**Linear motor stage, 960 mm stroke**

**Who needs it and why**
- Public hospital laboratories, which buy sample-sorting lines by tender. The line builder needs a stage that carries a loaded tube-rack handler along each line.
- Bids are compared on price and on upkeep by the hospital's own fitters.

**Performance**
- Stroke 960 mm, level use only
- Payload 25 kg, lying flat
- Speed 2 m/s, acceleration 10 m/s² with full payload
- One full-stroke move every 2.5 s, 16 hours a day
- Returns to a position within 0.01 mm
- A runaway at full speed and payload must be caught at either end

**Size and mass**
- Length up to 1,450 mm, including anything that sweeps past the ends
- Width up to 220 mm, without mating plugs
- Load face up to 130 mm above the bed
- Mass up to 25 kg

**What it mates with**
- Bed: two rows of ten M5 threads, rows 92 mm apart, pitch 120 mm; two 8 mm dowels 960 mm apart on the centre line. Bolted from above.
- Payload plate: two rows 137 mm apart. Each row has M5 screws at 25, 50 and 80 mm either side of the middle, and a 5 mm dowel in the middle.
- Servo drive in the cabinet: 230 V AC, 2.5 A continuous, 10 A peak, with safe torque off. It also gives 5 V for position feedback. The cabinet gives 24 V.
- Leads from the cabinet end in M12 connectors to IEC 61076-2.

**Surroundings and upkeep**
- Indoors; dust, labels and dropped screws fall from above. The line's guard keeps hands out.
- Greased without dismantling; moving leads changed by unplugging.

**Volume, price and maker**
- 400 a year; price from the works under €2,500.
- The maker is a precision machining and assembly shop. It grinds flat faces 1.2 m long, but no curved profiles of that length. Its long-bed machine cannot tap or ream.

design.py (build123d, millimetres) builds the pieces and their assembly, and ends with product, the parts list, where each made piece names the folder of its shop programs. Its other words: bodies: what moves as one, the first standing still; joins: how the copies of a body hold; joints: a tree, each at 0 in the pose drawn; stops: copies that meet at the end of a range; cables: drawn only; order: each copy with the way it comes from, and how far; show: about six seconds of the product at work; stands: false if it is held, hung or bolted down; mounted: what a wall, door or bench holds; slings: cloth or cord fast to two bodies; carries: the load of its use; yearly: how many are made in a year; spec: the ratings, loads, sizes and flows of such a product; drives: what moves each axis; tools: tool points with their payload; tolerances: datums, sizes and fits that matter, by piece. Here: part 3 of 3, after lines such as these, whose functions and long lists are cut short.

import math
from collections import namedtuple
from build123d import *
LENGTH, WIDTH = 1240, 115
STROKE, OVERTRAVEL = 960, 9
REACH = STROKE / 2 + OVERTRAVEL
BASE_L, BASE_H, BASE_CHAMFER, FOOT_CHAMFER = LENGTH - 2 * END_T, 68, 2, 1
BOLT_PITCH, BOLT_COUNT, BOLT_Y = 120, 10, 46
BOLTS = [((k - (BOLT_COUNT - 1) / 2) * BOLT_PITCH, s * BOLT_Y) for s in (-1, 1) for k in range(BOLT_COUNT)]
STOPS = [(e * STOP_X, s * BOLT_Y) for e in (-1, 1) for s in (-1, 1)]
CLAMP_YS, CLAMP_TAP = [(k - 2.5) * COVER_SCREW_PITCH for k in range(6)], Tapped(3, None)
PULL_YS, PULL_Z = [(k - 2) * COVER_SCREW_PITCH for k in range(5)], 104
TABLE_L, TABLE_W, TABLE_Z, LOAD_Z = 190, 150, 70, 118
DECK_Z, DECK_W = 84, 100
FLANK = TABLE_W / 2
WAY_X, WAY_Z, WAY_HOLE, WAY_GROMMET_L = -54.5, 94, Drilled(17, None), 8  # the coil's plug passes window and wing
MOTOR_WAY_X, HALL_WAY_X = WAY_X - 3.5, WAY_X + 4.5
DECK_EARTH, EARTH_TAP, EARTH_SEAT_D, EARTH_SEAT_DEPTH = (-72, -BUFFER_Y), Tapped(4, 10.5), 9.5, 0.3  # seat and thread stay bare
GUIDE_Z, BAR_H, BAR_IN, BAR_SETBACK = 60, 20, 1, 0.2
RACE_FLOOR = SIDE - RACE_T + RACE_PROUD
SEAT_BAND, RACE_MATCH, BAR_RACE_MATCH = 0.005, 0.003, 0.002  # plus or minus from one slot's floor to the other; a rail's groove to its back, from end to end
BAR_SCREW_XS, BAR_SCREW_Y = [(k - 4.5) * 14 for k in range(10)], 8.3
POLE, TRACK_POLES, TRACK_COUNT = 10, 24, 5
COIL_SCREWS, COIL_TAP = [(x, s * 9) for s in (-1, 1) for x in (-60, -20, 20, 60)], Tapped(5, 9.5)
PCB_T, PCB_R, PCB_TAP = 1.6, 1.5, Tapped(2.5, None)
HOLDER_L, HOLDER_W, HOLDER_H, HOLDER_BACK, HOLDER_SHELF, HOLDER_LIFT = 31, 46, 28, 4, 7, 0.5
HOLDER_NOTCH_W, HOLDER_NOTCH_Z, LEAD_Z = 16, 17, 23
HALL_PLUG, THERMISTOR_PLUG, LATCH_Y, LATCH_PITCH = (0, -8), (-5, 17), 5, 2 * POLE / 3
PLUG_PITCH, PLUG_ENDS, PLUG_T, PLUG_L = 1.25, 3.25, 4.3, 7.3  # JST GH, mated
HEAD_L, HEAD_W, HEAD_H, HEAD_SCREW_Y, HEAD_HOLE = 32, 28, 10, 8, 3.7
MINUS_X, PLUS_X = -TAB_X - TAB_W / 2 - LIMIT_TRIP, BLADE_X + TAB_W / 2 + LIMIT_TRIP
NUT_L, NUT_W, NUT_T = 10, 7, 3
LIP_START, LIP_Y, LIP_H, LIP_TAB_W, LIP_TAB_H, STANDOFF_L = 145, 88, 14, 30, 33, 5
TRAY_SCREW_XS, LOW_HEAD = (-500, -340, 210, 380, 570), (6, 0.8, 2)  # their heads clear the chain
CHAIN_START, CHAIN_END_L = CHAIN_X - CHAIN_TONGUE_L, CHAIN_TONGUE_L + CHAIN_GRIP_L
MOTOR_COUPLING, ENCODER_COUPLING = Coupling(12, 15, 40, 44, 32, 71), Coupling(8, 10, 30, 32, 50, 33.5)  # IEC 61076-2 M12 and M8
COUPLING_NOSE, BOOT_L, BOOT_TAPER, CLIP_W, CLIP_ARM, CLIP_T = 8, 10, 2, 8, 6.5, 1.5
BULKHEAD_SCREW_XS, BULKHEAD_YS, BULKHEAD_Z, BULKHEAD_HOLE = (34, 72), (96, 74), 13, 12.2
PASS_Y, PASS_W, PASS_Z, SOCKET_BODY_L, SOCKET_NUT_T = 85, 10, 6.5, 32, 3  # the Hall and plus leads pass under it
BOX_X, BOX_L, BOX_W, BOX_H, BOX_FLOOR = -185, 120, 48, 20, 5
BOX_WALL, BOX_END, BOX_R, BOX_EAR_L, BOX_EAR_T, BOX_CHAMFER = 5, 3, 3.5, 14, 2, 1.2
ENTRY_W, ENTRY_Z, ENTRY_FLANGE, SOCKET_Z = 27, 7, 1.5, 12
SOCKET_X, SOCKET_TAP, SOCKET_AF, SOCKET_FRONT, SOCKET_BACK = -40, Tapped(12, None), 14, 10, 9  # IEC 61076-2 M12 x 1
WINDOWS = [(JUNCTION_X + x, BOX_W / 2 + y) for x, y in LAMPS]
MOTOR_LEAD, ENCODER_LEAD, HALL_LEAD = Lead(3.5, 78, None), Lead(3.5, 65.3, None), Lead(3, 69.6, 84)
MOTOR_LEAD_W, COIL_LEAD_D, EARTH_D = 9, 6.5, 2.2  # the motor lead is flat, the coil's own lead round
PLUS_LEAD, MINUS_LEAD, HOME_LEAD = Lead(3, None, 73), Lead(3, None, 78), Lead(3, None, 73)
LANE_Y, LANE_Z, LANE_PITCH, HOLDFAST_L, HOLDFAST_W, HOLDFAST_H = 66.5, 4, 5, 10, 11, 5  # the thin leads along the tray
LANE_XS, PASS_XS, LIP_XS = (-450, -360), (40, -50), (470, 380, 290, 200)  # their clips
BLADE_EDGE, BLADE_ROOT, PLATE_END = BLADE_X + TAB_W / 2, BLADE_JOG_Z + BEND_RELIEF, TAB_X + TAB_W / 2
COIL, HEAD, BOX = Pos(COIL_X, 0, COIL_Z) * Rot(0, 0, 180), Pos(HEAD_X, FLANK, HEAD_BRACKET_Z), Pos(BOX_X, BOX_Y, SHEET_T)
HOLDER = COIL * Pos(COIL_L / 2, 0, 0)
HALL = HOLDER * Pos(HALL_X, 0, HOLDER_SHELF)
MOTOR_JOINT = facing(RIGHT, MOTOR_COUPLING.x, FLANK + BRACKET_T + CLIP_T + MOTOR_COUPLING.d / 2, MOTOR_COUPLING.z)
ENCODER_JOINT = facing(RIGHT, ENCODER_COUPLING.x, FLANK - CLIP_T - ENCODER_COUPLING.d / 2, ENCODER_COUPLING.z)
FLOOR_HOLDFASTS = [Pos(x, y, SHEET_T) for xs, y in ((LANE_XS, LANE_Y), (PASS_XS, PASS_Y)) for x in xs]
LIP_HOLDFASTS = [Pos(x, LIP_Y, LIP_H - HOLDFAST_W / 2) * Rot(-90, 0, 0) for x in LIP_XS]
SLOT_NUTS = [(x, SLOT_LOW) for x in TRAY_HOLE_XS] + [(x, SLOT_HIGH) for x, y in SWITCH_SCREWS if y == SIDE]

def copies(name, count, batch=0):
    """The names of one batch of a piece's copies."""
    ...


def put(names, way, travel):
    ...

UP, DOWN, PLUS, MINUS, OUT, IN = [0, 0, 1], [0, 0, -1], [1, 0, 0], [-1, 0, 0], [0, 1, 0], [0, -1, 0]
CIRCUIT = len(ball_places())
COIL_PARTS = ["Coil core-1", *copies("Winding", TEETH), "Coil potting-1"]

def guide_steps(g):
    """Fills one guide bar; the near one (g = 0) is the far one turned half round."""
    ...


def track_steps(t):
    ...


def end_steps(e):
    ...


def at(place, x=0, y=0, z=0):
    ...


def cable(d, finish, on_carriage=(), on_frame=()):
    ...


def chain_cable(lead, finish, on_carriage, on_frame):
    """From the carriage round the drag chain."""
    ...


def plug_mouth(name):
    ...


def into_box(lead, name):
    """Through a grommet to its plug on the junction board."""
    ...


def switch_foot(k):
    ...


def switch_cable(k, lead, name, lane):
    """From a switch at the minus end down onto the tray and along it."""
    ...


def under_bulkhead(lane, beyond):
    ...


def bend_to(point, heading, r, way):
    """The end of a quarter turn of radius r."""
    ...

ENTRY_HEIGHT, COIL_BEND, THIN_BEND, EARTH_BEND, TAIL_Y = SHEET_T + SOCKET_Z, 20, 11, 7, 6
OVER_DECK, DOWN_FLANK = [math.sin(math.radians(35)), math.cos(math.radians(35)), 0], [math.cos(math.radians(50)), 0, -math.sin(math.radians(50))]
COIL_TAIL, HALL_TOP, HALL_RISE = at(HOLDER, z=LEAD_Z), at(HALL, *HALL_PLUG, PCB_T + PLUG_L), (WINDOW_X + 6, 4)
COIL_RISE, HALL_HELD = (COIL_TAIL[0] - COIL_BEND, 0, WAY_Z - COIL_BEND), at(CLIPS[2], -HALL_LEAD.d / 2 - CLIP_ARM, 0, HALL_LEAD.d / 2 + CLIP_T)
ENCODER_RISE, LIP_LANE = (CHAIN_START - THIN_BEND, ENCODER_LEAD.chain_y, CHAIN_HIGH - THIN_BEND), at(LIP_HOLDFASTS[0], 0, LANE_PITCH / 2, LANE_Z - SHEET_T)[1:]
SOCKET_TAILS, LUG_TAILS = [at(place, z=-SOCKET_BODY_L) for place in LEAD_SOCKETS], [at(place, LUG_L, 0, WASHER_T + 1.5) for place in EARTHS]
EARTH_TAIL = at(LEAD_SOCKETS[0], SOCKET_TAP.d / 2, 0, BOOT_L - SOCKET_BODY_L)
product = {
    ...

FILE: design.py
    "bodies": {
        "frame": ["Base-1"],
        "carriage": ["Table-1", "Coil spacer-1", *COIL_PARTS, "Hall holder-1", "Hall board-1", "Hall plug-1", "Thermistor plug-1", "Hall lead clip-1", "Encoder lead clip-1", "Encoder clip screw-1",
                     "Coil plug-1", "Motor lead plug-1", "Head plug-1", "Encoder lead plug-1", "Head bracket-1", "Read head-1", "Flag-1", "Chain bracket-1", "Earth lug-2", "Lock washer-2", "Earth screw-1", "Wing grommet-1",
                     *[copy for name, count in {"Guide bar": 2, "Bar raceway": 2, "Bar dowel": 4, "Grease nipple": 2, "Bar screw": 2 * len(BAR_SCREW_XS), "Ball": 2 * CIRCUIT, "Ball retainer": 2,
                                                "Return cap": 4, "Return guide": 4, "Wiper": 4, "Wiper collar": 8, "Scraper": 4, "Return screw": 8, "Spacer dowel": 2, "Coil screw": len(COIL_SCREWS),
                                                "Holder screw": 2, "Hall screw": 2, "Motor lead clip": 2, "Clip screw": 3, "Head bracket screw": 2, "Head screw": 2, "Flag screw": 3,
                                                "Chain bracket screw": 3, "Clinch nut": 3, "Chain screw": 2}.items() for copy in copies(name, count)]],
    },
    # The tension screws and the carriage's screws take a medium threadlocker, which is not listed; the earth screw has its toothed washer
    "joins": [
        *[[copy, "Base-1", "press"] for copy in copies("Raceway", 2)],
        *[[f"{name}-{g}", f"Guide bar-{g}", "press"] for name in ("Bar raceway", "Grease nipple") for g in (1, 2)],
        ["Scale-1", "Base-1", "glue"],
        *[[copy, "Tray-1", "glue"] for copy in copies("Switch lead clip", len(FLOOR_HOLDFASTS + LIP_HOLDFASTS))],
        *[[copy, "Base-1", "press"] for copy in copies("Hole cap", len(BOLTS))],
        # Dowels are m6 in H7, a light drive fit, and lie captive between two blind holes
        *[[copy, seat, "press"] for name, count, seat in (("End dowel", 4, "Base-1"), ("Bar dowel", 4, "Table-1"), ("Spacer dowel", 2, "Table-1")) for copy in copies(name, count)],
        ["Coil plug-1", "Motor lead clip-1", "clamp"], ["Motor lead plug-1", "Motor lead clip-2", "clamp"], ["Encoder lead plug-1", "Encoder lead clip-1", "clamp"],
        *[[copy, "Tray-1", "press"] for copy in (*copies("Chain stud", 2), *copies("Switch standoff", 2))],
        *[[copy, "Chain bracket-1", "press"] for copy in copies("Clinch nut", 3)],
        *[[copy, "Box lid-1", "press"] for copy in copies("Light pipe", len(WINDOWS))],
        ["Wing grommet-1", "Table-1", "press"],
        *[[copy, "Hall board-1", "solder"] for copy in ("Hall plug-1", "Thermistor plug-1")],
        *[[copy, "Junction board-1", "solder"] for copy in (*copies("Switch plug", 3), "Hall lead plug-1", "Signal plug-1")],
    ],
    "joints": [{"name": "travel", "type": "slide", "on": "frame", "moves": "carriage", "at": [0, 0, GUIDE_Z], "axis": PLUS, "range": [-REACH, REACH]}],
    "stops": [{"joint": "travel", "at": -REACH, "between": ["Table-1", "Buffer-1"]}, {"joint": "travel", "at": REACH, "between": ["Table-1", "Buffer-3"]}],
    "drives": [{"joint": "travel", "by": ["Track plate-3", "Coil core-1"], "rated": 152, "peak": 609, "speed": 2000, "brake": False}],
    "tools": [{"on": "Table-1", "at": [0, 0, LOAD_Z], "payload_kg": 25}],
    "slings": [["Drag chain-1", "frame", "carriage"]],
    # The servo drive stands in a cabinet of its own, with the mains fuse. Its soft limits lower the speed toward each end so that it can stop within the stroke;
    # the limit switches guard the homing run, at 0.25 m/s, and the buffers take a runaway at full speed and load.
    # The stop button makes the drive brake (in 97 mm from 2 m/s with the rated load) and then go to safe torque off: IEC 61800-5-2 SS1.
    # On a fault or loss of mains, the drive's dynamic-brake relay shorts the windings. There is no holding brake and no fan.
    # Motor rail: 325 V DC link, 2.5 A rms, 10 A peak; drive - Motor socket (12 A) - flat screened 4G0.75 lead - M12 coupling on the carriage - screened 4G0.75 coil lead - coil unit.
    # The drive cuts out on the winding's thermistor.
    # Earth, 0.75 mm2: Motor socket - lug - socket bracket, tray and base; Motor socket - fourth core - coil unit - lug on the table. The screens run from shell to shell to the socket bracket.
    # 5 V rail: from the drive, 0.15 A; Encoder socket - screened 8-core lead - M8 coupling - read head; Signal socket - junction board - 6-core lead - Hall board (3 latches, thermistor input).
    # 24 V rail: from the cabinet, 0.05 A; Signal socket - fuse and diode on the junction board - 3-core leads - minus limit, home and plus limit, to the drive's inputs.
    # The side gaps are open, and the machine that takes the stage must guard it.
    "cables": [
        cable(COIL_LEAD_D, "orange rubber",
              [(COIL_TAIL, MINUS), bend_to(COIL_TAIL, MINUS, COIL_BEND, UP), (COIL_RISE, UP), bend_to(COIL_RISE, UP, COIL_BEND, OVER_DECK), ((MOTOR_WAY_X, DECK_W / 2, WAY_Z), OUT),
               ((MOTOR_WAY_X, FLANK, WAY_Z), OUT), bend_to((MOTOR_WAY_X, FLANK, WAY_Z), OUT, COIL_BEND, DOWN_FLANK), (at(MOTOR_JOINT, z=-MOTOR_COUPLING.male_l), PLUS)]),
        chain_cable(MOTOR_LEAD, "orange rubber", [(at(MOTOR_JOINT, z=MOTOR_COUPLING.female_l), PLUS)], [(SOCKET_TAILS[0], MINUS)]),
        cable(ENCODER_LEAD.d, "black rubber", [(at(HEAD, HEAD_L / 2, -CLIP_T - ENCODER_COUPLING.d / 2, -HEAD_H / 2), PLUS), (at(ENCODER_JOINT, z=-ENCODER_COUPLING.male_l), PLUS)]),
        chain_cable(ENCODER_LEAD, "black rubber", [(at(ENCODER_JOINT, z=ENCODER_COUPLING.female_l), PLUS), (ENCODER_RISE, UP), bend_to(ENCODER_RISE, UP, THIN_BEND, PLUS)], [(SOCKET_TAILS[1], MINUS)]),
        chain_cable(HALL_LEAD, "grey rubber",
                    [(HALL_TOP, UP), ((*HALL_RISE, TABLE_Z), UP), ((*HALL_RISE, WAY_Z - THIN_BEND), UP), bend_to((*HALL_RISE, WAY_Z - THIN_BEND), UP, THIN_BEND, OVER_DECK),
                     ((HALL_WAY_X, DECK_W / 2, WAY_Z), OUT), ((HALL_WAY_X, FLANK, WAY_Z), OUT), bend_to((HALL_WAY_X, FLANK, WAY_Z), OUT, THIN_BEND, PLUS),
                     *[((HALL_HELD[0] + x, *HALL_HELD[1:]), PLUS) for x in (-CLIP_W, CLIP_W, 3 * CLIP_W)], ((PLATE_END, HALL_HELD[1] + 1, MOTOR_COUPLING.z + 3), [1, 0, -0.4])],
                    [*under_bulkhead(PASS_Y - LANE_PITCH / 2, 5), ((PASS_XS[1] - 45, HALL_LEAD.entry_y, ENTRY_HEIGHT), MINUS), *into_box(HALL_LEAD, "hall")]),
        cable(1.2, "white PVC", [(at(HOLDER, 0, TAIL_Y, LEAD_Z), MINUS), (at(HOLDER, HOLDER_BACK, TAIL_Y, LEAD_Z), MINUS), (at(HALL, *THERMISTOR_PLUG, PCB_T + PLUG_L), DOWN)]),
        switch_cable(0, MINUS_LEAD, "minus", LANE_Y + LANE_PITCH / 2),
        switch_cable(1, HOME_LEAD, "home", LANE_Y - LANE_PITCH / 2),
        cable(PLUS_LEAD.d, "black PVC",
              on_frame=[switch_foot(2), ((PLUS_X - 25, *LIP_LANE), MINUS), ((LIP_XS[-1] - HOLDFAST_L, *LIP_LANE), MINUS), *[((x, BULKHEAD_YS[0], LANE_Z), MINUS) for x in (LIP_START, CHAIN_START)],
                        *under_bulkhead(PASS_Y + LANE_PITCH / 2, 15), ((PASS_XS[1] - 50, PLUS_LEAD.entry_y, LANE_Z), MINUS), *into_box(PLUS_LEAD, "plus")]),
        cable(1, "grey PVC", on_frame=[(at(BOX, SOCKET_X, BOX_W - BOX_WALL - SOCKET_BACK, SOCKET_Z), IN), (at(BOX, SOCKET_X + 5, 29, SOCKET_Z), PLUS), plug_mouth("socket")]),  # flat, 11 cores
        cable(EARTH_D, "green and yellow PVC", on_frame=[(EARTH_TAIL, PLUS), bend_to(EARTH_TAIL, PLUS, 2 * EARTH_BEND, IN), (LUG_TAILS[0], PLUS)]),
        cable(EARTH_D, "green and yellow PVC", [(at(HOLDER, 0, TAIL_Y, HOLDER_H - EARTH_D), MINUS), ((DECK_EARTH[0], -TAIL_Y, TABLE_Z - EARTH_BEND), UP),
                                                ((DECK_EARTH[0], -TAIL_Y, LUG_TAILS[1][2] - EARTH_BEND), UP), (LUG_TAILS[1], IN)]),
    ],
    "order": [
        {"put": ["Base-1"]}, put("Raceway-1", IN, 20), put("Raceway-2", OUT, 20),
        *[step for t in range(1, TRACK_COUNT) for step in track_steps(t)],
        put(copies("Hole cap", len(BOLTS)), UP, 10),  # to bolt the stage to its bed, the fitter takes the strip off and draws them by their notches
        {"group": "near guide", "steps": guide_steps(0)},
        {"group": "far guide", "steps": guide_steps(1)},
        {"group": "hall board", "steps": [{"put": ["Hall board-1"]}, put(["Hall plug-1", "Thermistor plug-1"], UP, 15)]},
        {"group": "hall holder", "steps": [{"put": ["Hall holder-1"]}, put("@hall board", UP, 30), put(copies("Hall screw", 2), UP, 15)]},
        {"group": "carriage", "steps": [
            {"put": ["Table-1"]}, put(copies("Bar dowel", 4), DOWN, 15), put(copies("Spacer dowel", 2), DOWN, 15),
            put("@near guide", DOWN, 30), put("@far guide", DOWN, 30), put(copies("Bar screw", 2 * len(BAR_SCREW_XS)), DOWN, 35),
            put("Coil spacer-1", DOWN, 40), put(COIL_PARTS, DOWN, 40), put(copies("Coil screw", len(COIL_SCREWS)), UP, 45),
            put("@hall holder", MINUS, 50), put(copies("Holder screw", 2), MINUS, 50),
            put("Lock washer-2", UP, 40), put("Earth lug-2", UP, 40), put("Earth screw-1", UP, 40), put("Wing grommet-1", OUT, 15)]},
        put("@carriage", MINUS, BASE_L / 2 + TABLE_L),  # it runs on from a short length of base, which is butted against the end as a transfer rail
        *track_steps(0), put(copies("Stop screw", len(STOPS)), UP, 20),
        put("Scale-1", OUT, 30),
        put("Head bracket-1", OUT, 20), put(copies("Head bracket screw", 2), OUT, 20), put("Read head-1", OUT, 30), put(copies("Head screw", 2), UP, 20),
        put("Flag-1", OUT, 30), put(copies("Flag screw", 3), OUT, 20),
        *[put(f"Slot nut-{k + 1}", PLUS, BASE_L / 2 + NUT_L - x) for k, (x, z) in enumerate(SLOT_NUTS)],
        *end_steps(0), *end_steps(1),
        {"group": "tray", "steps": [{"put": ["Tray-1"]}, put(copies("Chain stud", 2), DOWN, 15), put(copies("Switch standoff", 2), IN, 10)]},
        put("@tray", OUT, 60), put(copies("Tray screw", len(TRAY_SCREW_XS)), OUT, 20),
        put(copies("Photo switch", 3), OUT, 30), put(copies("Switch screw", 6), OUT, 20),
        put("Socket bracket-1", OUT, 60), put(copies("Socket bracket screw", 2), OUT, 20), put("Lock washer-1", OUT, 20), put("Earth lug-1", OUT, 20), put("Bonding screw-1", OUT, 20),
        put(copies("Switch lead clip", len(FLOOR_HOLDFASTS)), UP, 15), put(copies("Switch lead clip", len(LIP_HOLDFASTS), 1), OUT, 15),
        {"group": "junction board", "steps": [{"put": ["Junction board-1"]}, put([*copies("Switch plug", 3), "Hall lead plug-1", "Signal plug-1"], UP, 15)]},
        {"group": "box", "steps": [
            {"put": ["Connector box-1"]}, put("Signal socket-1", OUT, 25), put(copies("Board spacer", 4), UP, 25), put("@junction board", UP, 25), put(copies("Board screw", 4), UP, 25)]},
        put("@box", OUT, 60), put(copies("Box screw", 2), OUT, 20),
        put("Drag chain-1", UP, 100), put(copies("Chain nut", 2), UP, 15),
        put(["Motor socket-1", "Encoder socket-1"], PLUS, 25), put(copies("Socket nut", 2), MINUS, 20),
        {"group": "encoder lead", "steps": [{"put": ["Encoder lead plug-1"]}, put("Encoder lead clip-1", PLUS, 25)]},
        {"group": "chain bracket", "steps": [
            {"put": ["Chain bracket-1"]}, put(copies("Clinch nut", 2), DOWN, 10), put("Clinch nut-3", OUT, 10), put("@encoder lead", IN, 20), put("Encoder clip screw-1", IN, 15)]},
        put("@chain bracket", OUT, 60), put(copies("Chain bracket screw", 3), OUT, 20), put(copies("Chain screw", 2), UP, 15), put("Head plug-1", MINUS, 15),
        {"group": "motor coupling", "steps": [{"put": ["Coil plug-1"]}, put("Motor lead plug-1", PLUS, 15), put("Motor lead clip-1", MINUS, 30), put("Motor lead clip-2", PLUS, 30)]},
        put("@motor coupling", OUT, 30), put("Hall lead clip-1", OUT, 15), put(copies("Clip screw", 3), OUT, 20),
        {"group": "lid", "steps": [{"put": ["Box lid-1"]}, put(copies("Light pipe", len(WINDOWS)), UP, 15)]},
        put(["Chain grommet-1", "Switch grommet-1"], UP, 25), put("@lid", UP, 15), put(copies("Lid screw", 4), UP, 15),
        put(copies("Tension block", 2), UP, 25), put(copies("Tension screw", len(PULL_YS), 0), MINUS, 25), put(copies("Tension screw", len(PULL_YS), 1), PLUS, 25),
        put("Cover strip-1", UP, 25), put(copies("Clamp bar", 2), UP, 15), put(copies("Clamp screw", 2 * len(CLAMP_YS)), UP, 20),  # the tension screws are then drawn up to 500 N in all
    ],
    "show": [{"move": {"travel": -STROKE / 2}, "seconds": 1}, {"move": {"travel": STROKE / 2}, "seconds": 1.5},
             *[{"move": {"travel": STROKE / 2 - k * STROKE / 4}, "seconds": 0.6} for k in range(1, 5)], {"move": {"travel": 0}, "seconds": 1}],
    "stands": False,
    "mounted": ["Base-1"],
    "carries": [{"on": ["Table-1"], "newtons": 245}],
    # The balls' preload rests on the span between the floors of the two raceway slots
    "tolerances": {"Base": {"general": "ISO 2768-mK", "datums": [[0, BOLT_Y, 0], [0, -RACE_FLOOR, GUIDE_Z]],
                            "features": [{"at": [0, RACE_FLOOR, GUIDE_Z], "place": SEAT_BAND}]}},
    "spec": {"grams": 20300, "size": [LENGTH, None, LOAD_Z], "loads": [{"on": "Coil core-1", "newtons": 1000, "way": DOWN}]},
}
